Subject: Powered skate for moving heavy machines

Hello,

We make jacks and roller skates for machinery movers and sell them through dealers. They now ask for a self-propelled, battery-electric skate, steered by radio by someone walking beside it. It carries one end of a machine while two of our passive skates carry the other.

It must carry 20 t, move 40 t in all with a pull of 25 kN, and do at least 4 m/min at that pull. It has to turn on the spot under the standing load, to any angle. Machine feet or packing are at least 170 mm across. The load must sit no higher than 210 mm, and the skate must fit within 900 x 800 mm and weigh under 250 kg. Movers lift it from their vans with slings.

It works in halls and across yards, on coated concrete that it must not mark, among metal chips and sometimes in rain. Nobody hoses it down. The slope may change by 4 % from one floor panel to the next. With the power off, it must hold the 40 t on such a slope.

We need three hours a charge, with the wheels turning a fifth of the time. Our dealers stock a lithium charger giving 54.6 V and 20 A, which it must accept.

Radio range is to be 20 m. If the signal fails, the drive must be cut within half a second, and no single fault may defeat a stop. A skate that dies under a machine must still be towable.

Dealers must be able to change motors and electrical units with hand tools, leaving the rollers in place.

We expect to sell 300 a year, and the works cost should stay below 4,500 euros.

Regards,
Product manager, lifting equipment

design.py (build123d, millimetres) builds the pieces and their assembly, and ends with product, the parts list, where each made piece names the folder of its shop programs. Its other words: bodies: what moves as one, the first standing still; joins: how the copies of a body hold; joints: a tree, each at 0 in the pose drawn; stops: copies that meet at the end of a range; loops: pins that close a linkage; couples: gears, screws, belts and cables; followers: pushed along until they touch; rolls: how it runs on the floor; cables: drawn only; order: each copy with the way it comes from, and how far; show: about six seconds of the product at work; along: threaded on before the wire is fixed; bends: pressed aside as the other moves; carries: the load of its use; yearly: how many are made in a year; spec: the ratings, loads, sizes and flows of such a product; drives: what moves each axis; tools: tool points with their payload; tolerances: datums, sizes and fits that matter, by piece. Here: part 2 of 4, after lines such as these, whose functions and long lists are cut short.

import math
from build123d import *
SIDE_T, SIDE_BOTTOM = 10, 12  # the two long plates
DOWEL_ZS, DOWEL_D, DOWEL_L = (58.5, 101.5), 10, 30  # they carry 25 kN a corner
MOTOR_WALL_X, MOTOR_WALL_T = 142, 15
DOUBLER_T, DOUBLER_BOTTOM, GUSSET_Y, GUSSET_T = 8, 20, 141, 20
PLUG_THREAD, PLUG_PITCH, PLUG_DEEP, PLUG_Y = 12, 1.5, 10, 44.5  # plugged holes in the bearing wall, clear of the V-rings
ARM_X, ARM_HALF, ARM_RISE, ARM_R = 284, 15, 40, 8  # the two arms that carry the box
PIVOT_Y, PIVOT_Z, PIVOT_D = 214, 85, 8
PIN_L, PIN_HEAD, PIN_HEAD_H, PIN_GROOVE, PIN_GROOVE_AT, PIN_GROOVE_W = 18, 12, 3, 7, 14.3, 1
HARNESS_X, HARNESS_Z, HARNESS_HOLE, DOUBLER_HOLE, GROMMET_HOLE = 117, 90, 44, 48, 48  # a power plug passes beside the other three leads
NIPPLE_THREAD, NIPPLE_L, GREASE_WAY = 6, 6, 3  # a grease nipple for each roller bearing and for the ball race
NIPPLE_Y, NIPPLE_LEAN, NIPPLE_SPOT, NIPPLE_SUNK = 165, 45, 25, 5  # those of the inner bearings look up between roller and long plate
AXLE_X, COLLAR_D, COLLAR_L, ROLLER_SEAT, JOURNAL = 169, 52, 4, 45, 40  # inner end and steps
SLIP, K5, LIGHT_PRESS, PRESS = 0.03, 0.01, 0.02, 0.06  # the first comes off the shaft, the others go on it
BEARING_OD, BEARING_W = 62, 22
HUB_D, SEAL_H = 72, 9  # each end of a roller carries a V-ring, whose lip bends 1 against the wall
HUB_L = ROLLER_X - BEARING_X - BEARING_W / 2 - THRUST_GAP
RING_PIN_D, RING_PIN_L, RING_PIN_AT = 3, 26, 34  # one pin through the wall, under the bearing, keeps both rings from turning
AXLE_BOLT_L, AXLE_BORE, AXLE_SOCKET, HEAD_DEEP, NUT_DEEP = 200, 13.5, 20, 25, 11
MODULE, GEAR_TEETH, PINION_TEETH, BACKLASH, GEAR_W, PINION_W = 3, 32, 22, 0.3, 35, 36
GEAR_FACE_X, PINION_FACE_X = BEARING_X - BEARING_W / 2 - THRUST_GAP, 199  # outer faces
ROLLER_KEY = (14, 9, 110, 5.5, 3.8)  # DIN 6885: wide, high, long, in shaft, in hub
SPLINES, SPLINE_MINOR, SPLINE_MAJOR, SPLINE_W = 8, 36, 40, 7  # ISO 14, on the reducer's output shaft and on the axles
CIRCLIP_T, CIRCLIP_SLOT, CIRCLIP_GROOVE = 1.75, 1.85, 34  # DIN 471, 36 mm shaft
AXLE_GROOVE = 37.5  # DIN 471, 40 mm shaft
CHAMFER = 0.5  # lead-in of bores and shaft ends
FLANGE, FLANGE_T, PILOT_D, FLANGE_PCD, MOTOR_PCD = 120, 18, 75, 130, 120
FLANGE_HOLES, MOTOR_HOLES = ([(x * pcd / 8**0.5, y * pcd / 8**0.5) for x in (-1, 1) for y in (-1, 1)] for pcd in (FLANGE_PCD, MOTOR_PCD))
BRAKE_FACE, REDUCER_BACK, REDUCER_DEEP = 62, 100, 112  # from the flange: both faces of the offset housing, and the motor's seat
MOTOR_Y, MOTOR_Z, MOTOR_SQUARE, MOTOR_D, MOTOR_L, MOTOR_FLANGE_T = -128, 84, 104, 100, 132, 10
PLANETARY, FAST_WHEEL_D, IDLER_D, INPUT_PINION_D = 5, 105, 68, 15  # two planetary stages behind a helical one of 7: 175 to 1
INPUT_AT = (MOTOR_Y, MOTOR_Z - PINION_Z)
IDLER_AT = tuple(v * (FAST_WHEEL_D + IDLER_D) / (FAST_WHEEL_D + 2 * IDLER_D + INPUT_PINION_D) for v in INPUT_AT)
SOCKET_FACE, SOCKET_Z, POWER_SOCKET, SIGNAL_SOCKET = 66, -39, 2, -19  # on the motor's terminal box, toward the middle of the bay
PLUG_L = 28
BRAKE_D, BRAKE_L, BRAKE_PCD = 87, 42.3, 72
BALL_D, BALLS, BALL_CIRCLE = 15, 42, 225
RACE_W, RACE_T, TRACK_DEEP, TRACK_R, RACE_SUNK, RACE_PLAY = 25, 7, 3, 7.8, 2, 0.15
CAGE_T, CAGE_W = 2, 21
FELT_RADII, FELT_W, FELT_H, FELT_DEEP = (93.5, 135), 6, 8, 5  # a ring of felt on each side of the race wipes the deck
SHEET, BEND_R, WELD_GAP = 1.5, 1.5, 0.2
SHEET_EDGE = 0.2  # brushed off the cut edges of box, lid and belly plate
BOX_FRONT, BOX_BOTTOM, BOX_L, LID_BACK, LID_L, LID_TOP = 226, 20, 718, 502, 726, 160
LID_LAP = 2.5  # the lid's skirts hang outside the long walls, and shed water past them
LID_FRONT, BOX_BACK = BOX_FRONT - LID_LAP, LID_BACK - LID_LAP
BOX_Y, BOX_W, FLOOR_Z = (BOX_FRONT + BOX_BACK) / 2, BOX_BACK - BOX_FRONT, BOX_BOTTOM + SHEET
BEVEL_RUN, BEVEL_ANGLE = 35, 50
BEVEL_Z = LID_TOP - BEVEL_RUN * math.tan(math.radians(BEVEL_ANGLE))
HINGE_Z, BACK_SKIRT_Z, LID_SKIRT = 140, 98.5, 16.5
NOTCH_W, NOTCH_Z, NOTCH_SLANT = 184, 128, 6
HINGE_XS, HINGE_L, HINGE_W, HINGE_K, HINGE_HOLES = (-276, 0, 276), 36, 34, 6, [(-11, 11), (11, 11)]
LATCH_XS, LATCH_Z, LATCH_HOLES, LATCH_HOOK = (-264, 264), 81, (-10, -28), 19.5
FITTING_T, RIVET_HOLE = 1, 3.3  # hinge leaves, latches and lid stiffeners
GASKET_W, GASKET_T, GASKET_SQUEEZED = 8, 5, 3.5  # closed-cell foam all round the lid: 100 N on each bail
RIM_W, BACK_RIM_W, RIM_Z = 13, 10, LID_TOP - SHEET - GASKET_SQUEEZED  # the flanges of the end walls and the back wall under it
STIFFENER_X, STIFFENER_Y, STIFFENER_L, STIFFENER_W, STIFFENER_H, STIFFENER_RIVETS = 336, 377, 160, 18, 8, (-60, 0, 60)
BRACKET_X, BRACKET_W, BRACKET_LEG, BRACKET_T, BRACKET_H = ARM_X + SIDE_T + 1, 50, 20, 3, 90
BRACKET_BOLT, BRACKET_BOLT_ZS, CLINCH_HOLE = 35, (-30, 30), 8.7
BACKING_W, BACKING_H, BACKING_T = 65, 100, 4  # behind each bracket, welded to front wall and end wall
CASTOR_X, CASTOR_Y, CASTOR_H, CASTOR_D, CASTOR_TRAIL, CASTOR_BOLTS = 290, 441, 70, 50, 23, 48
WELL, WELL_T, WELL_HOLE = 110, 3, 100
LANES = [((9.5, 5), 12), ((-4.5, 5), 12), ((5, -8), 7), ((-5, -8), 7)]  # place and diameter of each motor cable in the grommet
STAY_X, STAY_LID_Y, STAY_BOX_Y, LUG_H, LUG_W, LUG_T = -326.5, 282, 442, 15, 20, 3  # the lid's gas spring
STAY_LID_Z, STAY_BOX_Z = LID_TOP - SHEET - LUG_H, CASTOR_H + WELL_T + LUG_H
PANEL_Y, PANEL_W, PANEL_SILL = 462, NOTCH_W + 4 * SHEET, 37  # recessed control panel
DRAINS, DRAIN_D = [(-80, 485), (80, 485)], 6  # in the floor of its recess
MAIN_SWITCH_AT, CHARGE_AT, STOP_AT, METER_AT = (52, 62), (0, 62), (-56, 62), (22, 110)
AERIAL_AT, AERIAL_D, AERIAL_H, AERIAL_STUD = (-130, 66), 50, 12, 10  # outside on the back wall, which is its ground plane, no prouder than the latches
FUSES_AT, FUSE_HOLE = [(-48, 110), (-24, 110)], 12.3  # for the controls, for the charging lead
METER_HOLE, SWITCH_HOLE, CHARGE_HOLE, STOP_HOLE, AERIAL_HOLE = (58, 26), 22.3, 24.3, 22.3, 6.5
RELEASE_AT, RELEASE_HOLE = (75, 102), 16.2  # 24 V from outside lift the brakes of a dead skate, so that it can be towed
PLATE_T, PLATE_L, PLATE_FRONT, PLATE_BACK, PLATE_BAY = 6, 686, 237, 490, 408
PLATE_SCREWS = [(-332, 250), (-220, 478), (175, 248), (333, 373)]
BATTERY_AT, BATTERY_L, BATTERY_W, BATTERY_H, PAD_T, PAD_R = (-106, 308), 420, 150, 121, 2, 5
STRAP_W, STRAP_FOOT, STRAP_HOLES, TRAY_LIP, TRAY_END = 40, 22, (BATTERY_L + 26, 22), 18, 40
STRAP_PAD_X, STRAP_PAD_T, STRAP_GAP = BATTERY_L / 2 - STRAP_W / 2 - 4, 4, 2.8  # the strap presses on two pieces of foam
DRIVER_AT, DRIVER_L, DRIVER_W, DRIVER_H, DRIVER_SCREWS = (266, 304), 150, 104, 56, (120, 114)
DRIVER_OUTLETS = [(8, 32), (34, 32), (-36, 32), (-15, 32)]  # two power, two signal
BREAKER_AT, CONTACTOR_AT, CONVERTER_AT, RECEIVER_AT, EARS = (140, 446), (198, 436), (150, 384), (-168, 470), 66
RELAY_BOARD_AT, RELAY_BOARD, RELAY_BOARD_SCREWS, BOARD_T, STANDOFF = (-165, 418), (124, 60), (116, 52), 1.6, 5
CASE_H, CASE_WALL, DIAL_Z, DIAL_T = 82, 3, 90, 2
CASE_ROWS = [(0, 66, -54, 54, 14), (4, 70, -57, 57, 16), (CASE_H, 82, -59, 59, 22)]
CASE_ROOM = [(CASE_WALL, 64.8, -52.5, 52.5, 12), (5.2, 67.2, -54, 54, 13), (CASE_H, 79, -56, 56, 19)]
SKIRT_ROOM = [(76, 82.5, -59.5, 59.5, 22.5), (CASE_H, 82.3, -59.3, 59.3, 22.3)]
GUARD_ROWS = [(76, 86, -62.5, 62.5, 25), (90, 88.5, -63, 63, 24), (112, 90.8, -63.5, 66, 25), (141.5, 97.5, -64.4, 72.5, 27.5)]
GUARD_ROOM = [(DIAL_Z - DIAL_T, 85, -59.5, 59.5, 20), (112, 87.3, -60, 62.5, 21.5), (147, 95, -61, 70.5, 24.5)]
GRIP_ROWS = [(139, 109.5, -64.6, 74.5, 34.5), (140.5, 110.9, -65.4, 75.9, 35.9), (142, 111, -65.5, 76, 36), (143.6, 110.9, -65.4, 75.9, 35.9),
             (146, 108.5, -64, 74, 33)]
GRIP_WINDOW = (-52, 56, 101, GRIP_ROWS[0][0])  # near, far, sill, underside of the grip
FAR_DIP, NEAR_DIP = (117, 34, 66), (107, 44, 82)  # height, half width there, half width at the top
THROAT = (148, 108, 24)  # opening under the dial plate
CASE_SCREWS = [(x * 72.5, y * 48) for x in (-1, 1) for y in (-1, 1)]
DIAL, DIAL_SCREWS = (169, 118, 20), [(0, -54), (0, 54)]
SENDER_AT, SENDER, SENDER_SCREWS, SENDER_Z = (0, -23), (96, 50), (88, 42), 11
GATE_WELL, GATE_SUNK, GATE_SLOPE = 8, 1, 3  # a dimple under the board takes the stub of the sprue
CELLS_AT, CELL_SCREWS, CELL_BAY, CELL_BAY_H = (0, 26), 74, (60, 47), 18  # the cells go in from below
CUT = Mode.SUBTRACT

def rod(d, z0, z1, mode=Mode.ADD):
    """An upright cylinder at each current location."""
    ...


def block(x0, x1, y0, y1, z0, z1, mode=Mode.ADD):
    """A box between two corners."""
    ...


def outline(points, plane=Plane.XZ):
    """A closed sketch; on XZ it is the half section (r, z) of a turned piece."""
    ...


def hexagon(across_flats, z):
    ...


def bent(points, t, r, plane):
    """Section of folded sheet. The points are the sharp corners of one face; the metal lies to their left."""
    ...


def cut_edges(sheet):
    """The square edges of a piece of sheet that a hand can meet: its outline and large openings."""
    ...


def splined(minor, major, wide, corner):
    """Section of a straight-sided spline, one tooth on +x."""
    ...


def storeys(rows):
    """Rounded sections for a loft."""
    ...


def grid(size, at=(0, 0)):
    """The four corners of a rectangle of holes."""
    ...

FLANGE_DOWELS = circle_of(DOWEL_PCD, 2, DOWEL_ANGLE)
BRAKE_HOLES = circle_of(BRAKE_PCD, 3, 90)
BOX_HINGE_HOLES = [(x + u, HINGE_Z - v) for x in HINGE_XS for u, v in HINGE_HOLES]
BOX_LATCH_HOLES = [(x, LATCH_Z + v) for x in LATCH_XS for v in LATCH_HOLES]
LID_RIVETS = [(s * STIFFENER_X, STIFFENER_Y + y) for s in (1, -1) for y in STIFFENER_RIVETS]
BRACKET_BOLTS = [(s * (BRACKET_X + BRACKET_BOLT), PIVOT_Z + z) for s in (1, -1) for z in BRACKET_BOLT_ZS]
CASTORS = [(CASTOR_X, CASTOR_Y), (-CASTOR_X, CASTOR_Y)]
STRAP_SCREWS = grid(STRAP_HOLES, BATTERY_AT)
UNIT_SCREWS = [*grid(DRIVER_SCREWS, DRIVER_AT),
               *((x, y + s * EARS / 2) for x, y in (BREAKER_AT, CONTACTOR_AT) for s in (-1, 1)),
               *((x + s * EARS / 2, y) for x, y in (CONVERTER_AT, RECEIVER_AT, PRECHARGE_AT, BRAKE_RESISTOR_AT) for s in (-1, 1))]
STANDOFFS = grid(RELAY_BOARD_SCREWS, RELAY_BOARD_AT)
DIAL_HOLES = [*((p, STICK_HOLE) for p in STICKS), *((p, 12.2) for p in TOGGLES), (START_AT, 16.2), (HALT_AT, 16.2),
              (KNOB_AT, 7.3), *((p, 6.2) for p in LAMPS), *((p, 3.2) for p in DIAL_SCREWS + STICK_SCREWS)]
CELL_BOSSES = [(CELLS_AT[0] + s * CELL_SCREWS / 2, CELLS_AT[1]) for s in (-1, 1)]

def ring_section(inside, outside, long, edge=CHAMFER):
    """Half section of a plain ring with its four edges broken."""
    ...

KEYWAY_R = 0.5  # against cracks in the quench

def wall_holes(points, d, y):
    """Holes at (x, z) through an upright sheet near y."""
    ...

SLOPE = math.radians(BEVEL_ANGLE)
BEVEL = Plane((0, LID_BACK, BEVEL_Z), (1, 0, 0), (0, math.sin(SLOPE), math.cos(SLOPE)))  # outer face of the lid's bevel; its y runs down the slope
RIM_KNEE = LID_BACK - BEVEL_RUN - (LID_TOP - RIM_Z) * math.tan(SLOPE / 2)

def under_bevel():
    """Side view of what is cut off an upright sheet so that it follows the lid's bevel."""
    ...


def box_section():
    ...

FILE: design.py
def make_box(brushed=True):
    """The floor and both long walls, built about the frame's origin."""
    notch = PANEL_W / 2 + WELD_GAP
    with BuildPart() as box:
        extrude(box_section(), BOX_L / 2, both=True)
        block(-notch, notch, PANEL_Y, BOX_BACK, PANEL_SILL, LID_TOP, CUT)
        wall_holes(BOX_HINGE_HOLES, RIVET_HOLE, BOX_FRONT)
        wall_holes(BRACKET_BOLTS, 6.6, BOX_FRONT)
        wall_holes([(HARNESS_X, HARNESS_Z)], GROMMET_HOLE, BOX_FRONT)
        wall_holes(BOX_LATCH_HOLES, RIVET_HOLE, BOX_BACK)
        wall_holes([AERIAL_AT], AERIAL_HOLE, BOX_BACK)
        with Locations(*CASTORS):
            rod(WELL_HOLE, BOX_BOTTOM, FLOOR_Z, CUT)
        with Locations(*PLATE_SCREWS):
            rod(6.6, BOX_BOTTOM, FLOOR_Z, CUT)
        with Locations(*DRAINS):
            rod(DRAIN_D, BOX_BOTTOM, FLOOR_Z, CUT)
        if brushed:
            chamfer(cut_edges(box), SHEET_EDGE)
    return box.part


def make_right_end_wall():
    half = BOX_L / 2
    with BuildPart() as wall:  # it fits the box's section, and is TIG welded tight all round
        fold = [(half, FLOOR_Z), (half, RIM_Z), (half - RIM_W, RIM_Z)]
        extrude(bent(fold, SHEET, BEND_R, Plane.XZ.offset(-BOX_Y)), BOX_W / 2 - SHEET, both=True)
        block(0, half, RIM_KNEE, BOX_BACK, RIM_Z - SHEET - BEND_R, RIM_Z, CUT)  # the flange ends at the lid's bevel
        extrude(under_bevel(), BOX_L, both=True, mode=CUT)
        extrude(box_section(), BOX_L, both=True, mode=CUT)
    return wall.part


def make_left_end_wall():
    with BuildPart() as wall:
        mirror(make_right_end_wall(), Plane.YZ)
    return wall.part


def make_lid(brushed=True):
    half, edge, knee = LID_L / 2, SHEET + BEND_R, LID_BACK - BEVEL_RUN
    with BuildPart() as lid:
        fold = [(LID_BACK, BACK_SKIRT_Z), (LID_BACK, BEVEL_Z), (knee, LID_TOP), (LID_FRONT, LID_TOP), (LID_FRONT, LID_TOP - LID_SKIRT)]
        extrude(bent(fold, SHEET, BEND_R, Plane.YZ), half - edge, both=True)
        fold = [(half, LID_TOP - LID_SKIRT), (half, LID_TOP), (-half, LID_TOP), (-half, LID_TOP - LID_SKIRT)]
        flat_end = knee - edge * math.tan(SLOPE / 2)
        extrude(bent(fold, SHEET, BEND_R, Plane.XZ.offset(-flat_end)), flat_end - LID_FRONT - edge, dir=(0, -1, 0))
        foot, top = NOTCH_W / 2, NOTCH_W / 2 - NOTCH_SLANT  # the notch over the control panel, square to the bevel
        up = (BEVEL_Z - NOTCH_Z) / math.sin(SLOPE)
        notch = [(-foot, edge), (-foot, -edge), (-top, up), (top, up), (foot, -edge), (foot, edge)]
        extrude(outline(notch, BEVEL), edge, both=True, mode=CUT)
        block(-foot, foot, LID_BACK - edge, LID_BACK, BACK_SKIRT_Z, BEVEL_Z, CUT)
        with Locations(*LID_RIVETS):
            rod(RIVET_HOLE, LID_TOP - SHEET, LID_TOP, CUT)
        if brushed:
            chamfer(cut_edges(lid), SHEET_EDGE)
    return lid.part


def make_lid_stiffener():
    half = STIFFENER_W / 2
    with BuildPart() as stiffener:
        fold = [(half, -STIFFENER_H), (half, 0), (-half, 0), (-half, -STIFFENER_H)]
        extrude(bent(fold, FITTING_T, FITTING_T, Plane.XZ), STIFFENER_L / 2, both=True)
        with Locations(*[(0, y) for y in STIFFENER_RIVETS]):
            Hole(RIVET_HOLE / 2)
    return stiffener.part


MITRE = SHEET * math.tan(SLOPE / 2)
SEAL_HALF, SEAL_FRONT, SEAL_BACK = LID_L / 2 - SHEET - BEND_R, LID_FRONT + SHEET + 0.5, LID_BACK - BEVEL_RUN - MITRE
BEVEL_SEAL = (SEAL_HALF - NOTCH_W / 2, 52.5)


def make_lid_seal():
    with BuildPart() as seal:  # on the front wall, the end walls' flanges and the control panel; it also keeps the latches tight
        with BuildSketch():
            Rectangle(2 * SEAL_HALF, SEAL_BACK - SEAL_FRONT)
            Rectangle(BOX_L - 2 * RIM_W, SEAL_BACK - SEAL_FRONT - 2 * GASKET_W, mode=CUT)
        extrude(amount=GASKET_T)
    return seal.part


def make_bevel_seal():
    with BuildPart() as seal:  # on the back wall's flange, and on the sloping edges of an end wall and of the panel
        with BuildSketch():
            Rectangle(*BEVEL_SEAL)
        extrude(amount=GASKET_T)
    return seal.part


def make_control_panel():
    half, reach = PANEL_W / 2, BOX_BACK - SHEET
    with BuildPart() as panel:  # TIG welded tight to floor and back wall
        fold = [(-half, reach), (-half, PANEL_Y - SHEET), (half, PANEL_Y - SHEET), (half, reach)]
        extrude(bent(fold, SHEET, BEND_R, Plane.XY.offset(FLOOR_Z)), RIM_Z - FLOOR_Z, dir=(0, 0, 1))
        extrude(under_bevel(), NOTCH_W, both=True, mode=CUT)
        corner = [(reach - BEND_R, FLOOR_Z), (reach, FLOOR_Z), (reach, FLOOR_Z + BEND_R)]  # clears the pan's bend
        extrude(outline(corner, Plane.YZ), NOTCH_W, both=True, mode=CUT)
        for at, d in ((MAIN_SWITCH_AT, SWITCH_HOLE), (CHARGE_AT, CHARGE_HOLE), (STOP_AT, STOP_HOLE),
                      (RELEASE_AT, RELEASE_HOLE), *((at, FUSE_HOLE) for at in FUSES_AT)):
            wall_holes([at], d, PANEL_Y)
        with Locations((METER_AT[0], PANEL_Y, METER_AT[1])):
            Box(METER_HOLE[0], 4 * SHEET, METER_HOLE[1], mode=CUT)
    return panel.part


def make_castor_well():
    with BuildPart() as well:  # a tube, TIG welded all round to the floor and to its top
        rod(WELL, FLOOR_Z, CASTOR_H)
        Hole(WELL / 2 - WELL_T)
    return well.part


def make_well_top():
    with BuildPart() as top:
        rod(WELL - WELL_T, 0, WELL_T)
        with Locations(*grid((CASTOR_BOLTS, CASTOR_BOLTS))):
            Hole(CLINCH_HOLE / 2)
    return top.part


def make_stay_lug():
    with BuildPart() as lug:
        with BuildSketch() as side:
            with Locations((0, ARM_R)):
                Rectangle(LUG_W, LUG_H + ARM_R, align=(Align.CENTER, Align.MAX))
            fillet(side.vertices().group_by(Axis.Y)[-1], ARM_R)
        extrude(amount=LUG_T)
        Hole(PIVOT_D / 2)
    return lug.part


def make_pivot_bracket():
    with BuildPart() as bracket:
        angle = [(0, 0), (BRACKET_W, 0), (BRACKET_W, BRACKET_T), (BRACKET_T, BRACKET_T), (BRACKET_T, BRACKET_LEG), (0, BRACKET_LEG)]
        extrude(outline(angle, Plane.XY), BRACKET_H / 2, both=True)
        with Locations(*[Location((BRACKET_BOLT, 0, z), (90, 0, 0)) for z in BRACKET_BOLT_ZS]):
            Hole(3.3)
        with Locations(Location((0, BOX_FRONT - PIVOT_Y, 0), (0, 90, 0))):
            Hole(PIVOT_D / 2)
    return bracket.part


BACKING_X = BOX_L / 2 - SHEET - BACKING_W / 2


def make_bracket_backing():
    with BuildPart() as backing:
        with BuildSketch():
            Rectangle(BACKING_W, BACKING_H)
            with Locations(*[(BRACKET_X + BRACKET_BOLT - BACKING_X, z) for z in BRACKET_BOLT_ZS]):
                Circle(CLINCH_HOLE / 2, mode=CUT)
        extrude(amount=BACKING_T)
    return backing.part


PIN_R = PIVOT_D / 2 - 0.08
PIN_SECTION = [(0, -PIN_HEAD_H), (PIN_HEAD / 2 - CHAMFER, -PIN_HEAD_H), (PIN_HEAD / 2, CHAMFER - PIN_HEAD_H), (PIN_HEAD / 2, 0), (PIN_R, 0),
               (PIN_R, PIN_L - CHAMFER), (PIN_R - CHAMFER, PIN_L), (0, PIN_L)]


def make_pivot_pin():
    with BuildPart() as pin:
        revolve(outline(PIN_SECTION), Axis.Z)
        rod(PIN_HEAD, PIN_GROOVE_AT, PIN_GROOVE_AT + PIN_GROOVE_W, CUT)
        rod(PIN_GROOVE, PIN_GROOVE_AT, PIN_GROOVE_AT + PIN_GROOVE_W)
    return pin.part


PLATE_TAPS = [*((p, 6) for p in PLATE_SCREWS), *((p, 4) for p in UNIT_SCREWS + STRAP_SCREWS), *((p, 3) for p in STANDOFFS)]


def make_mounting_plate():
    well_x, well_y, bay = CASTOR_X - WELL / 2 - 5, CASTOR_Y - WELL / 2 - 5, NOTCH_W / 2 + 8
    right = [(PLATE_L / 2, PLATE_FRONT), (PLATE_L / 2, well_y), (well_x, well_y), (well_x, PLATE_BACK), (bay, PLATE_BACK), (bay, PLATE_BAY)]
    with BuildPart() as plate:  # carries the electrics and leads the driver's heat into the floor
        with BuildSketch() as flat:
            Polygon(*right, *[(-x, y) for x, y in reversed(right)], align=None)
            fillet(flat.vertices(), 3)
        extrude(amount=PLATE_T)
        for at, d in PLATE_TAPS:
            with Locations(at):
                Hole(d / 2)
    return plate.part


def make_battery_tray():
    half = BATTERY_W / 2 + SHEET + 1
    with BuildPart() as tray:
        fold = [(-half, TRAY_LIP), (-half, 0), (half, 0), (half, TRAY_LIP)]
        extrude(bent(fold, SHEET, BEND_R, Plane.YZ), BATTERY_L / 2 - TRAY_END, both=True)
        ends = BATTERY_L / 2 + STRAP_FOOT
        block(-ends, ends, -STRAP_W / 2, STRAP_W / 2, 0, SHEET)
        block(-BATTERY_L / 2, BATTERY_L / 2, TRAY_LIP - half, half - TRAY_LIP, 0, SHEET)
        with Locations(*grid(STRAP_HOLES)):
            Hole(2.5)
    return tray.part


def make_battery_pad():
    with BuildPart() as pad:
        with BuildSketch():
            RectangleRounded(BATTERY_L - 2 * TRAY_END - 4, BATTERY_W - 4, PAD_R)
        extrude(amount=PAD_T)
    return pad.part


def make_battery_strap():
    leg, top, toe = BATTERY_L / 2 + 1, PAD_T + BATTERY_H + STRAP_GAP, BATTERY_L / 2 + STRAP_FOOT
    with BuildPart() as strap:
        fold = [(-toe, 0), (-leg, 0), (-leg, top), (leg, top), (leg, 0), (toe, 0)]
        extrude(bent(fold, SHEET, BEND_R, Plane.XZ), STRAP_W / 2, both=True)
        with Locations(*grid(STRAP_HOLES)):
            rod(5, 0, SHEET, CUT)
    return strap.part


def make_strap_pad():
    with BuildPart() as pad:
        with BuildSketch():
            Rectangle(STRAP_W, STRAP_W)
        extrude(amount=STRAP_PAD_T)
    return pad.part


def circuit_board(size, screws):
    with BuildPart() as board:
        with BuildSketch():
            Rectangle(*size)
            with Locations(*grid(screws)):
                Circle(1.6, mode=CUT)
        extrude(amount=BOARD_T)
    return board.part


def make_relay_board():
    return circuit_board(RELAY_BOARD, RELAY_BOARD_SCREWS)


# ================================================ Remote ================================================
PILOT = 2.3  # for 2.9 mm thread-forming screws


def boss(d, z0, z1):
    """With one degree of draft; d is its top."""
    with Locations((0, 0, (z0 + z1) / 2)):
        Cone(d / 2 + (z1 - z0) * math.tan(math.radians(1)), d / 2, z1 - z0)


def make_remote_case():
    with BuildPart() as case:
        skin = loft(storeys(CASE_ROWS), ruled=True)
        loft(storeys(CASE_ROOM), ruled=True, mode=CUT)
        with BuildSketch(Plane.XY.offset(CASE_H)):  # the corner bosses run out into the sloping wall
            for x, y in CASE_SCREWS:
                SlotCenterPoint((x + math.copysign(CASE_WALL, x), y + math.copysign(CASE_WALL, y)), (x, y), 5.6)
        extrude(amount=20 - CASE_H, taper=-1)
        with Locations(*CASE_SCREWS):
            rod(PILOT, CASE_H - 8, CASE_H, CUT)
        add(skin, mode=Mode.INTERSECT)
        with Locations((*SENDER_AT, CASE_WALL + GATE_SUNK / 2)):  # the floor keeps its thickness over the dimple
            Cone(GATE_WELL / 2 + GATE_SLOPE, GATE_WELL / 2, GATE_SUNK)
        with Locations((*SENDER_AT, GATE_SUNK / 2)):
            Cone(GATE_WELL / 2 + GATE_SLOPE, GATE_WELL / 2, GATE_SUNK, mode=CUT)
        with Locations(*grid(SENDER_SCREWS, SENDER_AT), *CELL_BOSSES):
            boss(6, 2, SENDER_Z)
            rod(PILOT, 2, SENDER_Z, CUT)
        with BuildSketch():
            with Locations(CELLS_AT):
                RectangleRounded(CELL_BAY[0] + 0.4, CELL_BAY[1] + 0.4, 1.7)
        extrude(amount=CASE_WALL, taper=-1, mode=CUT)
    return case.part


def dip(level, low_half, top_half, y):
    """The hollow between the two grips, seen from the front."""
    top = GUARD_ROOM[-1][0]
    with BuildSketch(Plane.XZ.offset(-y)) as hollow:
        with BuildLine():
            Line((-low_half + 8, level), (low_half - 8, level))
            for s in (-1, 1):
                Spline((s * (low_half - 8), level), (s * (top_half + 8), top), tangents=((s, 0), (s, 0.25)))
            Line((-top_half - 8, top), (top_half + 8, top))
        make_face()
    return hollow.sketch


def grip_window():
    near, far, sill, under = GRIP_WINDOW
    with BuildSketch(Plane.YZ) as window:
        Polygon((near + 7, sill), (far - 7, sill), (far, under), (near, under), align=None)
        fillet(window.vertices().group_by(Axis.Y)[0], 10)
    return window.sketch


def make_remote_guard():
    ledge = DIAL_Z - DIAL_T
    with BuildPart() as guard:
        loft(storeys(GUARD_ROWS))
        loft(storeys(GRIP_ROWS), ruled=True)
        loft(storeys(GUARD_ROOM), mode=CUT)
        loft(storeys(SKIRT_ROOM), mode=CUT)  # it sits over the rim of the case
        extrude(grip_window(), DIAL[0], both=True, mode=CUT)
        extrude(dip(*FAR_DIP, DIAL[1] / 2), DIAL[1] / 2, both=True, mode=CUT)
        extrude(dip(*NEAR_DIP, -DIAL[1] / 2), DIAL[1] / 2, both=True, mode=CUT)
        with BuildSketch(Plane.XY.offset(ledge)):
            RectangleRounded(*THROAT)
            with Locations(*DIAL_SCREWS):
                Circle(4, mode=CUT)
        extrude(amount=CASE_H - ledge, taper=1, mode=CUT)
        with Locations(*DIAL_SCREWS):
            rod(PILOT, CASE_H, ledge, CUT)
        with Locations(*[(x, y, ledge) for x, y in CASE_SCREWS]):
            CounterBoreHole(1.6, 3.1, ledge - CASE_H - 3, ledge - CASE_H)
    return guard.part


def make_dial_plate():
    with BuildPart() as plate:
        with BuildSketch():
            RectangleRounded(*DIAL)
            for at, d in DIAL_HOLES:
                with Locations(at):
                    Circle(d / 2, mode=CUT)
        extrude(amount=DIAL_T)
    return plate.part


def make_sender_board():
    return circuit_board(SENDER, SENDER_SCREWS)


# ================================================ Bought: fasteners ================================================
def screw(d, long, head, socket):
    """head: its half section from the shank outward; socket: key size, floor and top."""
    with BuildPart() as part:
        revolve(outline([(0, -long), (0.4 * d, -long), (d / 2, 0.1 * d - long), *head, (0, head[-1][1])]), Axis.Z)
        extrude(hexagon(socket[0], socket[1]), socket[2] - socket[1], mode=CUT)
    return part.part


def cap_screw(d, long, head, key):
    return screw(d, long, [(d / 2, 0), (head / 2, 0), (head / 2, 0.9 * d), (head / 2 - 0.1 * d, d)], (key, 0.45 * d, d))


def sunk_screw(d, long, key):
    return screw(d, long, [(d / 2, -0.62 * d), (1.12 * d, 0)], (key, -0.44 * d, 0))


def dome_screw(d, long, head, high, key):
    dome = [(d / 2, 0), (head / 2, 0), (head / 2, 0.2 * high), (0.43 * head, 0.55 * high), (0.28 * head, high)]
    return screw(d, long, dome, (key, 0.4 * high, high))


def make_end_bolt():
    return sunk_screw(10, 55, 6)


def make_reducer_screw():
    return sunk_screw(10, 30, 6)


def make_cap_screw():
    return sunk_screw(4, 12, 2.5)


def make_motor_screw():
    return cap_screw(8, 20, 13, 6)


def make_brake_screw():
    return cap_screw(4, 50, 7, 3)


def make_retainer_screw():
    return cap_screw(12, 25, 18, 10)


def make_axle_bolt():
    return cap_screw(12, AXLE_BOLT_L, 18, 10)


def make_belly_screw():
    return dome_screw(5, 12, 9.5, 2.75, 3)


def make_box_screw():
    return dome_screw(6, 10, 10.5, 3.3, 4)


def make_bracket_screw():
    return dome_screw(6, 12, 10.5, 3.3, 4)


def make_unit_screw():
    return dome_screw(4, 8, 7.6, 2.2, 2.5)


def make_board_screw():
    return dome_screw(3, 12, 5.6, 2.4, 2)


def make_stick_screw():
    return dome_screw(3, 10, 5.6, 2.4, 2)


def make_case_screw():
    return dome_screw(2.9, 9.5, 5.5, 2.4, 2)


def sleeve(inside, outside, long):
    with BuildPart() as part:
        rod(outside, 0, long)
        Hole(inside / 2)
    return part.part


def nut(d, across_flats, high):
    with BuildPart() as part:
        extrude(hexagon(across_flats, 0), high)
        Hole(d / 2)
    return part.part


def make_end_washer():
    return sleeve(10.5, 20, 2)

def lock_nut(d, across_flats, high, collar):
    r, top = 0.47 * across_flats, high + collar
    with BuildPart() as part:
        extrude(hexagon(across_flats, 0), high)
        revolve(outline([(0, high), (r, high), (r, top - collar / 3), (0.85 * r, top), (0, top)]), Axis.Z)
        Hole(d / 2)
    return part.part


def make_end_nut():
    return lock_nut(10, 16, 8.4, 3)


def make_stick_nut():
    return lock_nut(3, 5.5, 2.4, 1.6)


def make_dowel():
    with BuildPart() as dowel:
        revolve(outline([(0, 0), (DOWEL_D / 2 - 0.54, 0), (DOWEL_D / 2, 2), (DOWEL_D / 2, DOWEL_L), (0, DOWEL_L)]), Axis.Z)
        fillet(dowel.edges().sort_by(Axis.Z)[-1], 0.8)
    return dowel.part


def make_ring_pin():
    with BuildPart() as pin:
        rod(RING_PIN_D, 0, RING_PIN_L)
        chamfer(pin.edges().filter_by(GeomType.CIRCLE), 0.3)
    return pin.part


def make_grease_plug():
    with BuildPart() as plug:
        rod(PLUG_THREAD, -PLUG_DEEP, 0)
        extrude(hexagon(6, 0), -5, mode=CUT)
    return plug.part


def make_grease_nipple():
    with BuildPart() as nipple:
        extrude(hexagon(7, 0), 3)
        rod(NIPPLE_THREAD, -NIPPLE_L, 0)
        with Locations((0, 0, 3)):
            CounterSinkHole(1, 2.5, counter_sink_angle=120)
    return nipple.part


def make_angled_nipple():
    neck = Location((0, 0, 4.5), (-NIPPLE_LEAN, 0, 0))
    head = [(0, 0), (3, 0), (3, 5), (2.45, 6.4), (2.45, 7.8), (3.25, 8.8), (3.25, 9.9), (1.6, 12.5), (0, 12.5)]  # DIN 71412
    with BuildPart() as nipple:
        extrude(hexagon(9, 0), 8)
        rod(NIPPLE_THREAD, -NIPPLE_L, 0)
        add(neck * revolve(outline(head), Axis.Z, mode=Mode.PRIVATE))
    return nipple.part


def make_bore_cover():
    with BuildPart() as cover:
        rod(PILOT_D + 2 * LIGHT_PRESS, -7, 0)
        rod(PILOT_D - 3, -7, -1, CUT)
    return cover.part


def make_roller_key():
    wide, high, long, _, _ = ROLLER_KEY
    with BuildPart() as key:
        with BuildSketch():
            SlotOverall(long, wide)
        extrude(amount=high)
        chamfer(key.edges().group_by(Axis.Z)[-1], KEYWAY_R)
    return key.part


def circlip(groove, back, lug, gap):
    r, eye = groove / 2, gap / 2 + 2.5
    with BuildPart() as clip:
        with BuildSketch():
            with Locations((0, 0.2 * back)):
                Circle(r + 0.8 * back)
            with Locations((-eye, -0.6 * r), (eye, -0.6 * r)):
                Rectangle(5, r + lug, align=(Align.CENTER, Align.MAX))
            Circle(r + lug, mode=Mode.INTERSECT)
            Circle(r, mode=CUT)
            Rectangle(gap, r + 2 * lug, align=(Align.CENTER, Align.MAX), mode=CUT)
            with Locations(*[(x, -math.sqrt((r + lug - 2.5) ** 2 - eye**2)) for x in (-eye, eye)]):
                Circle(1.25, mode=CUT)
        extrude(amount=CIRCLIP_T)
    return clip.part


def make_circlip():
    return circlip(CIRCLIP_GROOVE, 4, 5.6, 5)


def make_axle_circlip():
    return circlip(AXLE_GROOVE, 4.4, 6, 5.6)


def make_e_clip():
    with BuildPart() as clip:
        rod(14, 0, 0.9)
        Hole(PIN_GROOVE / 2)
        block(0, 8, -2.9, 2.9, 0, 0.9, CUT)
    return clip.part


def make_clinch_nut():
    with BuildPart() as part:
        rod(11, 0, 4)
        rod(CLINCH_HOLE, -0.9, 0)
        Hole(3)
    return part.part


def make_rivet():
    back = -SHEET - FITTING_T
    with BuildPart() as rivet:
        revolve(outline([(0, 1.1), (1.6, 1.1), (3.2, 0.4), (3.2, 0), (1.6, 0), (1.6, back), (2.3, back), (2.3, back - 1.4),
                         (1.6, back - 3.2), (0, back - 3.2)]), Axis.Z)
    return rivet.part


def make_board_spacer():
    return sleeve(3.2, 6, STANDOFF)


# ================================================ Bought: bearings and drive ================================================
BARRELS, BARREL_D, BARREL_L, BARREL_PCD, TRACK_CURVE, V_RING_STRETCH = 27, 5.6, 17, 50.7, 120, 0.8


def toroid_section(back, middle, way, long):
    """Half section that is straight at radius back and curved at radius middle; way: +1 if its ends curve outward."""
    end = middle + way * (TRACK_CURVE - math.sqrt(TRACK_CURVE**2 - long**2 / 4))
    z0, z1 = (BEARING_W - long) / 2, (BEARING_W + long) / 2
    with BuildSketch(Plane.XZ) as section:
        with BuildLine():
            Polyline((end, z0), (back, z0), (back, z1), (end, z1))
            ThreePointArc((end, z1), (middle, BEARING_W / 2), (end, z0))
        make_face()
        if back:
            chamfer(section.vertices().group_by(Axis.X)[0 if way > 0 else -1], 0.6)
    return section.sketch


def make_bearing_outer():
    with BuildPart() as ring:  # with its rollers
        revolve(toroid_section(BEARING_OD / 2, (BARREL_PCD + BARREL_D) / 2 - 0.1, -1, BEARING_W), Axis.Z)
        barrel = revolve(toroid_section(0, BARREL_D / 2, -1, BARREL_L), Axis.Z, mode=Mode.PRIVATE)
        with PolarLocations(BARREL_PCD / 2, BARRELS, 180 / BARRELS):
            add(barrel)
    return ring.part


def make_bearing_inner():
    with BuildPart() as ring:
        revolve(toroid_section(JOURNAL / 2, (BARREL_PCD - BARREL_D) / 2 - 0.02, 1, BEARING_W), Axis.Z)
    return ring.part


def make_v_ring():
    r = HUB_D / 2
    with BuildPart() as seal:
        revolve(outline([(r - V_RING_STRETCH, 0), (r + 5, 0), (r + 5, HUB_L), (r + 2, HUB_L), (r + 5.5, SEAL_H - 0.8), (r + 5.5, SEAL_H), (r + 4.6, SEAL_H),
                         (r + 0.8, HUB_L), (r - V_RING_STRETCH, HUB_L)]), Axis.Z)
    return seal.part


def make_race_ring():
    with BuildPart() as race:
        revolve(outline(ring_section(BALL_CIRCLE - RACE_W, BALL_CIRCLE + RACE_W, RACE_T)), Axis.Z)
        with Locations((0, 0, RACE_T - TRACK_DEEP + TRACK_R)):
            Torus(BALL_CIRCLE / 2, TRACK_R, mode=CUT)
    return race.part


def make_ball_cage():
    with BuildPart() as cage:  # with its balls
        rod(BALL_CIRCLE + CAGE_W, -CAGE_T / 2, CAGE_T / 2)
        Hole((BALL_CIRCLE - CAGE_W) / 2)
        with PolarLocations(BALL_CIRCLE / 2, BALLS):
            Sphere(BALL_D / 2)
    return cage.part


def felt_ring(r):
    return sleeve(2 * r - FELT_W, 2 * r + FELT_W, FELT_H)


def make_inner_felt():
    return felt_ring(FELT_RADII[0])


def make_outer_felt():
    return felt_ring(FELT_RADII[1])


# The reducer's planet carriers and wheels are plain discs, and each sun stands in a bore of the carrier that it drives: from, to.
OUTPUT_CARRIER, SLOW_CARRIER, WHEELS = (-54, -14), (-72, -55), (-85, -74)
CARRIER_D, SUN_D, MESH_GAP = 96, 25, 0.4
LAY_D, LAY_FROM, LAY_TO, SLEEVE_D, MOTOR_SHAFT, MOTOR_SHAFT_L, MOTOR_PILOT, BRAKE_SHAFT = 12, -96, -66, 28, 19, 24, 80, 14
OUTPUT_SHOULDER = PINION_FACE_X - PINION_W - MOTOR_WALL_X
OUTPUT_END = OUTPUT_SHOULDER + PINION_W
MOTOR_BOLTS, BRAKE_BOLTS = ([(INPUT_AT[0] + u, INPUT_AT[1] + v) for u, v in holes] for holes in (MOTOR_HOLES, BRAKE_HOLES))


def make_reducer_case():
    with BuildPart() as case:
        with BuildSketch():
            RectangleRounded(FLANGE, FLANGE, 8)
        extrude(amount=-FLANGE_T)
        rod(FLANGE, -REDUCER_BACK, 0)  # the ring gear
        with BuildSketch(Plane.XY.offset(-BRAKE_FACE)):  # the offset housing, and the motor's seat on it
            with Locations(INPUT_AT):
                RectangleRounded(MOTOR_SQUARE, MOTOR_SQUARE, 8)
        extrude(amount=BRAKE_FACE - REDUCER_DEEP)
        block(MOTOR_Y, 0, INPUT_AT[1] - MOTOR_SQUARE / 2, MOTOR_SQUARE / 2 - 4, -REDUCER_BACK, -BRAKE_FACE)
        rod(PILOT_D - 0.05, 0, 5)
        chamfer(case.edges().group_by(Axis.Z)[-1], 1)
        rod(CARRIER_D + 4, WHEELS[1], OUTPUT_CARRIER[1] + 1, CUT)  # the oil rooms
        for at, d in (((0, 0), FAST_WHEEL_D), (IDLER_AT, IDLER_D), (INPUT_AT, SLEEVE_D)):
            with Locations(at):
                rod(d + 3, WHEELS[0] - 1, WHEELS[1] + 1, CUT)
        rod(JOURNAL + 0.1, OUTPUT_CARRIER[1], 5, CUT)
        rod(SUN_D + 0.1, LAY_FROM, WHEELS[0], CUT)
        with Locations(IDLER_AT):
            rod(LAY_D + 0.1, LAY_FROM, LAY_TO, CUT)
        with Locations(INPUT_AT):
            rod(SLEEVE_D + 0.1, -REDUCER_DEEP, WHEELS[0], CUT)
            rod(BRAKE_SHAFT + 0.1, WHEELS[1], -BRAKE_FACE, CUT)
            rod(MOTOR_PILOT + 0.05, -REDUCER_DEEP, 3.5 - REDUCER_DEEP, CUT)
        with Locations(*FLANGE_HOLES):
            rod(10, -16, 0, CUT)
        with Locations(*FLANGE_DOWELS):
            rod(DOWEL_D - SLIP, -DOWEL_L / 2, 0, CUT)
        with Locations(*MOTOR_BOLTS):
            rod(8, -REDUCER_DEEP, 12 - REDUCER_DEEP, CUT)
        with Locations(*BRAKE_BOLTS):
            rod(4, -BRAKE_FACE - 10, -BRAKE_FACE, CUT)
    return case.part


def carrier(low, high):
    with BuildPart() as disc:
        rod(CARRIER_D, low, high)
        rod(SUN_D + MESH_GAP, low, high - 3, CUT)
    return disc.part


def make_reducer_output():
    with BuildPart() as shaft:
        add(carrier(*OUTPUT_CARRIER))
        rod(JOURNAL, OUTPUT_CARRIER[1], OUTPUT_SHOULDER)
        spline = Pos(0, 0, OUTPUT_SHOULDER) * splined(SPLINE_MINOR - SLIP, SPLINE_MAJOR - 0.7, SPLINE_W - SLIP, KEYWAY_R)
        extrude(spline, PINION_W)
        rod(CIRCLIP_GROOVE, OUTPUT_END, OUTPUT_END + CIRCLIP_SLOT)
        rod(SPLINE_MINOR - SLIP, OUTPUT_END + CIRCLIP_SLOT, OUTPUT_END + 2 * CIRCLIP_SLOT)
    return shaft.part


def make_reducer_slow_shaft():
    with BuildPart() as shaft:
        add(carrier(*SLOW_CARRIER))
        rod(SUN_D, SLOW_CARRIER[1], OUTPUT_CARRIER[1] - 3.1)
    return shaft.part


def make_reducer_fast_shaft():
    with BuildPart() as shaft:
        rod(FAST_WHEEL_D - MESH_GAP, *WHEELS)
        rod(SUN_D, LAY_FROM + 0.1, SLOW_CARRIER[1] - 3.1)
    return shaft.part


def make_reducer_idler():
    with BuildPart() as shaft:
        rod(IDLER_D - MESH_GAP, *WHEELS)
        rod(LAY_D, LAY_FROM + 0.1, LAY_TO - 0.1)
    return shaft.part


def make_reducer_input():
    mouth = 4 - REDUCER_DEEP
    with BuildPart() as shaft:  # the motor drives one end, the brake holds the other
        rod(SLEEVE_D, mouth, WHEELS[0] - 0.5)
        rod(BRAKE_SHAFT, mouth, 26 - BRAKE_FACE)
        rod(INPUT_PINION_D - MESH_GAP, *WHEELS)
        block(-2.5, 2.5, 0, 9, 7 - BRAKE_FACE, 23 - BRAKE_FACE)  # key
        rod(MOTOR_SHAFT, mouth, MOTOR_SHAFT_L + 0.5 - REDUCER_DEEP, CUT)
        block(-3, 3, 0, 12.3, mouth, MOTOR_SHAFT_L + 0.5 - REDUCER_DEEP, CUT)
    return shaft.part


STATOR_D, ROTOR_D, STACK = 88, 50, (-100, -30)
MOTOR_SOCKETS = [Location((SOCKET_FACE, y, SOCKET_Z), (0, -90, 0)) for y in (POWER_SOCKET, SIGNAL_SOCKET)]


def make_motor_case():
    with BuildPart() as case:
        block(-MOTOR_SQUARE / 2, MOTOR_SQUARE / 2, -MOTOR_SQUARE / 2, MOTOR_SQUARE / 2, -MOTOR_FLANGE_T, 0)
        fillet(case.edges().filter_by(Axis.Z), 8)
        rod(MOTOR_PILOT, 0, 3)
        rod(MOTOR_D - 6, -MOTOR_L, -MOTOR_FLANGE_T)
        for z in range(-MOTOR_L, -MOTOR_FLANGE_T, 12):  # cooling ribs
            rod(MOTOR_D, z, z + 6)
        block(28, SOCKET_FACE, -30, 14, SOCKET_Z - 13, SOCKET_Z + 13)  # terminal box
        rod(STATOR_D, 12 - MOTOR_L, -12, CUT)
        rod(20.1, 3 - MOTOR_L, 3, CUT)
        with Locations(*MOTOR_HOLES):
            rod(9, -MOTOR_FLANGE_T, 0, CUT)
        for socket, d in zip(MOTOR_SOCKETS, (16, 10)):
            with Locations(socket):
                add(plug_nose(d), mode=CUT)
    return case.part


def make_motor_stator():
    with BuildPart() as stator:
        rod(STATOR_D, *STACK)
        rod(STATOR_D - 8, STACK[0] - 12, STACK[1] + 12)  # end turns of the winding
        Hole(ROTOR_D / 2 + 0.6)
    return stator.part


def make_hall_board():
    return sleeve(26, 60, BOARD_T)


def make_motor_rotor():
    with BuildPart() as rotor:
        rod(20, 3.1 - MOTOR_L, 3)
        rod(ROTOR_D, *STACK)
        rod(MOTOR_SHAFT, 3, MOTOR_SHAFT_L)
        block(-3, 3, 0, 12, 5, MOTOR_SHAFT_L - 1)  # key
    return rotor.part


def make_brake_body():
    with BuildPart() as body:
        rod(BRAKE_D, 0, 6)  # friction flange
        rod(BRAKE_D, 17.2, BRAKE_L)  # coil and springs
        with Locations(*BRAKE_HOLES):
            rod(8, 0, BRAKE_L - 1)
            Hole(2.15)
        Hole(12.5)
    return body.part


def make_brake_armature():
    with BuildPart() as plate:
        rod(BRAKE_D - 1, 12, 17)
        Hole(12.5)
        with Locations(*BRAKE_HOLES):
            Hole(4.2)
    return plate.part


def make_brake_disc():
    with BuildPart() as disc:
        rod(62, 6, 12)
        rod(24, 6, 24)
        Hole(BRAKE_SHAFT / 2)
        block(-2.5, 2.5, 0, 9.3, 6, 24, CUT)
    return disc.part


def plug_nose(d):
    """The keyed nose of a plug, and the room for it in a socket."""
    with BuildPart() as nose:
        rod(d, 0, 8)
        block(-1.5, 1.5, 0, d / 2 + 1.2, 0, 8)
    return nose.part


def plug(d):
    with BuildPart() as part:
        revolve(outline([(0, 0), (d / 2 + 3, 0), (d / 2 + 3, -16), (d / 2, -PLUG_L), (0, -PLUG_L)]), Axis.Z)
        add(plug_nose(d))
    return part.part


def make_power_plug():
    return plug(16)


def make_signal_plug():
    return plug(10)


def make_cable_bush():
    with BuildPart() as bush:
        rod(HARNESS_HOLE - 0.5, -SIDE_T - DOUBLER_T, 0)
        rod(HARNESS_HOLE + 4, 0, 2)
        tip, foot, behind = HARNESS_HOLE / 2 + 0.6, HARNESS_HOLE / 2 - 1, -SIDE_T - 0.2
        extrude(outline([(-tip, behind), (tip, behind), (foot, behind - 5), (-foot, behind - 5)]), 2, both=True)  # two barbs
        Hole(HARNESS_HOLE / 2 - 2)
    return bush.part


# ================================================ Bought: box fittings ================================================
def make_grommet():
    with BuildPart() as grommet:  # it is slit to take the cables, and closes on them in the wall's hole
        rod(GROMMET_HOLE + 8, -SHEET - 2.2, -SHEET)
        rod(GROMMET_HOLE + 0.4, -SHEET, 0)
        rod(GROMMET_HOLE + 8, 0, 2.2)
        for at, d in LANES:
            with Locations(at):
                Hole(d / 2)
    return grommet.part


def hinge_leaf(side, knuckles, rise):
    pitch = HINGE_L / 5
    with BuildPart() as leaf:
        block(-HINGE_L / 2, HINGE_L / 2, side * (HINGE_K / 2 + 0.2), side * HINGE_W / 2, rise, rise + FITTING_T)
        for k in knuckles:
            x = k * pitch - HINGE_L / 2
            block(x + 0.05, x + pitch - 0.05, 0, side * HINGE_K, rise, rise + FITTING_T)
            with Locations(Location((0, 0, HINGE_K / 2), (0, 90, 0))):
                rod(HINGE_K, x + 0.05, x + pitch - 0.05)
        with Locations(*[(u, side * v) for u, v in HINGE_HOLES]):
            Hole(RIVET_HOLE / 2)
        with Locations(Location((0, 0, HINGE_K / 2), (0, 90, 0))):
            rod(2.4 if side < 0 else 2.5, 0.05 - HINGE_L / 2, HINGE_L / 2 - 0.05, Mode.ADD if side < 0 else CUT)  # the pin
    return leaf.part


def make_hinge_box_leaf():
    return hinge_leaf(-1, (0, 2, 4), 0)


def make_hinge_lid_leaf():
    return hinge_leaf(1, (1, 3), LID_LAP)  # plug welded through its holes, so that nothing stands inside the skirt


LEVER_PIVOT, BAIL_PIVOT, LEVER_W, LEVER_R, LEVER_L, BAIL_W, BAIL_D = (0, 7), (-6, 5.2), 13, 5.5, 38, 17.5, 2.5  # the bail lies 1.8 past centre


def make_latch_base():
    half = LEVER_W / 2 - FITTING_T - 0.15
    with BuildPart() as base:
        with BuildSketch(Plane.XZ):  # two ears carry the lever's rivet
            with Locations(LEVER_PIVOT):
                Circle(4.2)
                Rectangle(8.4, LEVER_PIVOT[1], align=(Align.CENTER, Align.MAX))
        extrude(amount=half, both=True)
        block(-5, 5, FITTING_T - half, half - FITTING_T, 0, 12, CUT)
        block(-33, 4.2, -half, half, 0, FITTING_T)
        with Locations(*[(x, 0) for x in LATCH_HOLES]):
            Hole(RIVET_HOLE / 2)
        with Locations(Location((LEVER_PIVOT[0], 0, LEVER_PIVOT[1]), (90, 0, 0))):
            Cylinder(1.5, LEVER_W + 1.4)
    return base.part


def make_latch_lever():
    top, inner = LEVER_PIVOT[1] + LEVER_R, LEVER_W / 2 - FITTING_T
    with BuildPart() as lever:
        with BuildSketch(Plane.XZ):
            with Locations(LEVER_PIVOT):
                Circle(LEVER_R)
            Polygon((0, top), (-LEVER_L, top), (-LEVER_L, top - 2), (-7.5, 2.6), (0, 1.6), align=None)
        extrude(amount=LEVER_W / 2, both=True)
        block(-LEVER_L, LEVER_R, -inner, inner, 0, top - FITTING_T, CUT)
        block(0, LEVER_R, -inner, inner, 0, top, CUT)
        for (x, z), d in ((LEVER_PIVOT, 3.1), (BAIL_PIVOT, BAIL_D + 0.1)):
            with Locations(Location((x, 0, z), (90, 0, 0))):
                Cylinder(d / 2, LEVER_W, mode=CUT)
    return lever.part


def make_latch_bail():
    (x, z), y, tip = BAIL_PIVOT, BAIL_W / 2, LATCH_HOOK + BAIL_D / 2
    with BuildPart() as bail:
        with BuildLine() as path:
            FilletPolyline((x, -5.5, z), (x, -y, z), (tip, -y, z), (tip, y, z), (x, y, z), (x, 5.5, z), radius=1.6)
        with BuildSketch(Plane((x, -5.5, z), z_dir=(0, 1, 0))):
            Circle(BAIL_D / 2)
        sweep(path=path.wire())
    return bail.part


def make_latch_catch():
    with BuildPart() as catch:  # spot welded to the lid's skirt
        block(0, 12.4, -10, 10, 0, FITTING_T)
        extrude(bent([(1, 0), (-FITTING_T, 0), (-FITTING_T, 7), (2, 7)][::-1], FITTING_T, 0.5, Plane.XZ), 5, both=True)
    return catch.part


STAY_L, STAY_STROKE, STAY_EYE_T, STAY_NECK, STAY_TUBE_L = 265, 100, 11, 16, 130
STAY_SHUT = math.hypot(STAY_BOX_Y - STAY_LID_Y, STAY_BOX_Z - STAY_LID_Z)


def stay_eye():
    """At the origin, its neck along +z."""
    with BuildPart() as eye:
        Cylinder(7, STAY_EYE_T, rotation=(0, 90, 0))
        rod(10, 0, STAY_NECK)
        Cylinder(PIVOT_D / 2 + 0.05, STAY_EYE_T, rotation=(0, 90, 0), mode=CUT)
    return eye.part


def make_stay_tube():
    with BuildPart() as tube:
        rod(15, STAY_NECK, STAY_NECK + STAY_TUBE_L)
        fillet(tube.edges().filter_by(GeomType.CIRCLE), 1.5)
        rod(6.2, STAY_NECK + 6, STAY_NECK + STAY_TUBE_L, CUT)
        add(stay_eye())
    return tube.part


def make_stay_rod():
    with BuildPart() as plunger:
        add(stay_eye())
        rod(6, STAY_NECK, STAY_L - STAY_STROKE - STAY_NECK - 8)
    return plunger.part


CASTOR_AXLE = Location((-CASTOR_TRAIL, 0, CASTOR_D / 2 - CASTOR_H), (90, 0, 0))


def make_castor_plate():
    with BuildPart() as plate:
        block(-30, 30, -30, 30, -2, 0)
        fillet(plate.edges().filter_by(Axis.Z), 5)
        with Locations(*grid((CASTOR_BOLTS, CASTOR_BOLTS))):
            Hole(3.1)
        revolve(outline([(0, -2), (14.4, -2), (18.4, -5.9), (4, -5.9), (4, -12.1), (5.8, -12.1), (3.6, -14), (0, -14)]), Axis.Z)
    return plate.part


def make_castor_fork():
    axle = CASTOR_D / 2 - CASTOR_H
    with BuildPart() as fork:
        extrude(bent([(14.5, axle - 8), (14.5, -10), (-14.5, -10), (-14.5, axle - 8)], 2, 3, Plane.YZ), CASTOR_D, both=True)
        side = [(20, -10), (-20, -10), (-CASTOR_TRAIL - 8, axle), (-CASTOR_TRAIL - 4, axle - 7), (4 - CASTOR_TRAIL, axle - 7), (20, -18)]
        extrude(outline(side), CASTOR_D, both=True, mode=Mode.INTERSECT)
        rod(38, -10, -6)
        rod(8.2, -12, -6, CUT)
        with Locations(CASTOR_AXLE):
            rod(6, -18, 18)
    return fork.part


def make_castor_wheel():
    with BuildPart() as wheel:
        with Locations(CASTOR_AXLE):
            rod(CASTOR_D, -10, 10)
        fillet(wheel.edges().filter_by(GeomType.CIRCLE), 3)
        with Locations(CASTOR_AXLE):
            rod(15, -12.3, 12.3)
            rod(6.2, -13, 13, CUT)
    return wheel.part


# ================================================ Bought: electrics in the box ================================================
BATTERY_POSTS, CHARGE_PORT = [(55, 100), (33, 76)], (110, 38)  # plus and minus on the end; the charge port on the back
HANDLE_X, HANDLE_WELL, HANDLE_DEEP, HANDLE_BAR = 105, (100, 76), 34, (18, 9)
DRIVER_STUDS, CHOPPER_STUDS, DRIVER_PORT, STUD_H = [(-50, 35), (-20, 35)], [(42, 35), (62, 35)], (15, 35), 12
BREAKER_H, CONTACTOR_H, CONVERTER_H, RECEIVER_H, RESISTOR_H, EAR_T = 36, 62, 22, 28, 16, 3
BREAKER_STUDS, CONTACTOR_STUDS, SWITCH_LUGS = [(0, -14), (0, 14)], [(-12, 0), (12, 0)], (10, -10)
CONVERTER_STUDS, RECEIVER_STUDS, RESISTOR_STUDS = [(-17, 0), (3, 0), (17, 0)], [(-14, 0), (16, 0)], [(-15, 0), (15, 0)]


def make_battery():
    with BuildPart() as pack:
        block(-BATTERY_L / 2, BATTERY_L / 2, -BATTERY_W / 2, BATTERY_W / 2, 0, BATTERY_H)
        fillet(pack.edges(), 3)
        with BuildSketch(Plane.XY.offset(BATTERY_H)):  # two sunk handles
            with GridLocations(2 * HANDLE_X, 0, 2, 1):
                RectangleRounded(*HANDLE_WELL, 8)
        extrude(amount=-HANDLE_DEEP, mode=CUT)
        with GridLocations(2 * HANDLE_X, 0, 2, 1):
            block(-HANDLE_WELL[0] / 2, HANDLE_WELL[0] / 2, -HANDLE_BAR[0] / 2, HANDLE_BAR[0] / 2, BATTERY_H - HANDLE_BAR[1], BATTERY_H)
        with Locations(*[Location((BATTERY_L / 2, y, z), (0, 90, 0)) for y, z in BATTERY_POSTS]):
            rod(14, 0, 10)
        with Locations(Location((CHARGE_PORT[0], BATTERY_W / 2, CHARGE_PORT[1]), (-90, 0, 0))):
            rod(14, 0, 6)
    return pack.part


def make_driver():
    with BuildPart() as driver:
        block(-DRIVER_L / 2, DRIVER_L / 2, -DRIVER_SCREWS[1] / 2 - 6, DRIVER_SCREWS[1] / 2 + 6, 0, EAR_T)
        block(-DRIVER_L / 2, DRIVER_L / 2, -DRIVER_W / 2, DRIVER_W / 2, 0, DRIVER_H)
        with Locations(*[(0, y) for y in range(-44, 20, 9)]):  # cooling fins
            block(-DRIVER_L / 2, DRIVER_L / 2, -2.5, 2.5, DRIVER_H - 8, DRIVER_H, CUT)
        with Locations(*grid(DRIVER_SCREWS)):
            Hole(2.25)
        with Locations(*DRIVER_STUDS, *CHOPPER_STUDS):
            rod(12, DRIVER_H, DRIVER_H + STUD_H)
        with Locations(DRIVER_PORT):
            block(-12, 12, -5, 5, DRIVER_H, DRIVER_H + STUD_H)
        for (y, z), d in zip(DRIVER_OUTLETS, (16, 16, 10, 10)):
            with Locations(Plane.YZ.location * Pos(y, z, -DRIVER_L / 2)):
                add(plug_nose(d), mode=CUT)
    return driver.part


def eared_unit(wide, long, high, studs, turn):
    """A potted block with two screw ears and its terminals on top."""
    with BuildPart() as unit:
        with BuildSketch():
            RectangleRounded(wide, long, 5, rotation=turn)
        extrude(amount=high)
        with BuildSketch():
            RectangleRounded(18, EARS + 12, 4, rotation=turn)
            with PolarLocations(EARS / 2, 2, 90 + turn):
                Circle(2.25, mode=CUT)
        extrude(amount=EAR_T)
        with Locations(*studs):
            rod(10, high, high + STUD_H)
    return unit.part


def make_breaker():
    return eared_unit(42, 52, BREAKER_H, BREAKER_STUDS, 0)


def make_contactor():
    return eared_unit(50, 50, CONTACTOR_H, CONTACTOR_STUDS, 0)


def make_converter():
    return eared_unit(32, 54, CONVERTER_H, CONVERTER_STUDS, 90)


def make_receiver():
    return eared_unit(40, 54, RECEIVER_H, RECEIVER_STUDS, 90)


def make_precharge_resistor():
    return eared_unit(16, 50, RESISTOR_H, RESISTOR_STUDS, 90)


def make_brake_resistor():
    return eared_unit(16, 50, RESISTOR_H, RESISTOR_STUDS, 90)


def operator(d, collar, high, deep):
    """A threaded barrel behind a collar, with a bore for the moving part."""
    with BuildPart() as body:
        rod(collar, 0, high)
        chamfer(body.edges().group_by(Axis.Z)[-1], min(1, high / 3))
        rod(d, -deep, 0)
        rod(0.6 * d + 0.1, -6, high, CUT)
    return body.part


def mushroom(d, stem, low, top):
    with BuildPart() as head:
        rod(d, low, top)
        fillet(head.edges().group_by(Axis.Z)[-1], d / 5)
        rod(stem, -1, low)
    return head.part


def contact_block(wide, high, lugs=()):
    """It clips over the tail of a 22 mm operator."""
    with BuildPart() as contacts:
        block(-wide / 2, wide / 2, -high / 2, high / 2, -47, -9)
        rod(22, -14, -9, CUT)
        with Locations((-11.6, 0), (11.6, 0)):
            block(-1, 1, -2, 2, -12, -11)  # barbs
        for x in lugs:
            with Locations(Location((x, -high / 2, -38), (90, 0, 0))):
                rod(10, 0, 6)
    return contacts.part


def clip_operator(collar, high):
    """A 22 mm operator with a groove for its contact block, and a recess that keeps its stem in."""
    with BuildPart() as body:
        add(operator(22, collar, high, 14))
        rod(24, -12.1, -11, CUT)
        rod(21, -12.1, -11)
        rod(16.2, -9, -3.9, CUT)
    return body.part


def make_stop_collar():
    return clip_operator(29.5, 11)


def make_stop_head():
    return mushroom(40, 13.2, 20, 39)


def make_stop_contacts():
    return contact_block(28, 38)


def make_switch_collar():
    return clip_operator(46, 5)


def make_switch_knob():
    with BuildPart() as knob:
        rod(16, -8.9, -4)
        rod(13.2, -4, 5.1)
        rod(38, 5.1, 12)
        with BuildSketch(Plane.XY.offset(12)):
            SlotOverall(38, 11)
        extrude(amount=14)
    return knob.part


def make_switch_contacts():
    return contact_block(44, 44, SWITCH_LUGS)


def make_charge_socket():
    return operator(24, 30, 4, 25)


def make_release_socket():
    return operator(16, 19, 4, 14)


def socket_cap(d, bung):
    with BuildPart() as cap:
        rod(d, 4, 8)
        chamfer(cap.edges().group_by(Axis.Z)[-1], 1)
        rod(bung, -2, 4)
        block(-5, 5, 0, d / 2 + 7, 6, 8)  # a tab to pull it by
    return cap.part


def make_socket_cap():
    return socket_cap(30, 14.5)


def make_release_cap():
    return socket_cap(19, 10)


def fuse_holder():
    with BuildPart() as holder:
        revolve(outline([(0, -26), (6, -26), (6, 0), (8, 0), (8, 3), (6.5, 3), (6, 11), (0, 11)]), Axis.Z)
    return holder.part


def make_fuse_holder():
    return fuse_holder()


def make_charge_fuse():
    return fuse_holder()


def make_battery_meter():
    x, y = METER_HOLE[0] / 2 - 0.1, METER_HOLE[1] / 2 - 0.1
    with BuildPart() as meter:
        block(-x - 2.5, x + 2.5, -y - 2.5, y + 2.5, 0, 2.5)
        block(-x, x, -y, y, -20, 0)
        barbs = [(-x - 0.6, -SHEET), (x + 0.6, -SHEET), (x, -6), (-x, -6)]
        extrude(outline(barbs), 5, both=True)
        block(4 - x, x - 4, 3 - y, y - 3, 2, 2.5, CUT)
    return meter.part


def make_aerial():
    with BuildPart() as aerial:
        rod(AERIAL_D, 0, AERIAL_H)
        fillet(aerial.edges().group_by(Axis.Z)[-1], AERIAL_H / 2)
        rod(6, -AERIAL_STUD, 0)  # its coaxial socket
    return aerial.part


def make_nut_m24():
    return nut(24, 28, 5)


def make_nut_m22():
    return nut(22, 26, 5)


def make_nut_m16():
    return nut(16, 18, 3)


def make_nut_m12():
    return nut(12, 14, 2.5)


def make_nut_m7():
    return nut(7, 10, 2)


def make_nut_m6():
    return nut(6, 8, 2)


# ================================================ Bought: the remote's controls ================================================
STICK_PIVOT, STICK_BODY, STICK_DEEP, STICK_TILT, TOGGLE_PIVOT, TOGGLE_TILT = -4, 26, 28, 18, 1.5, 14
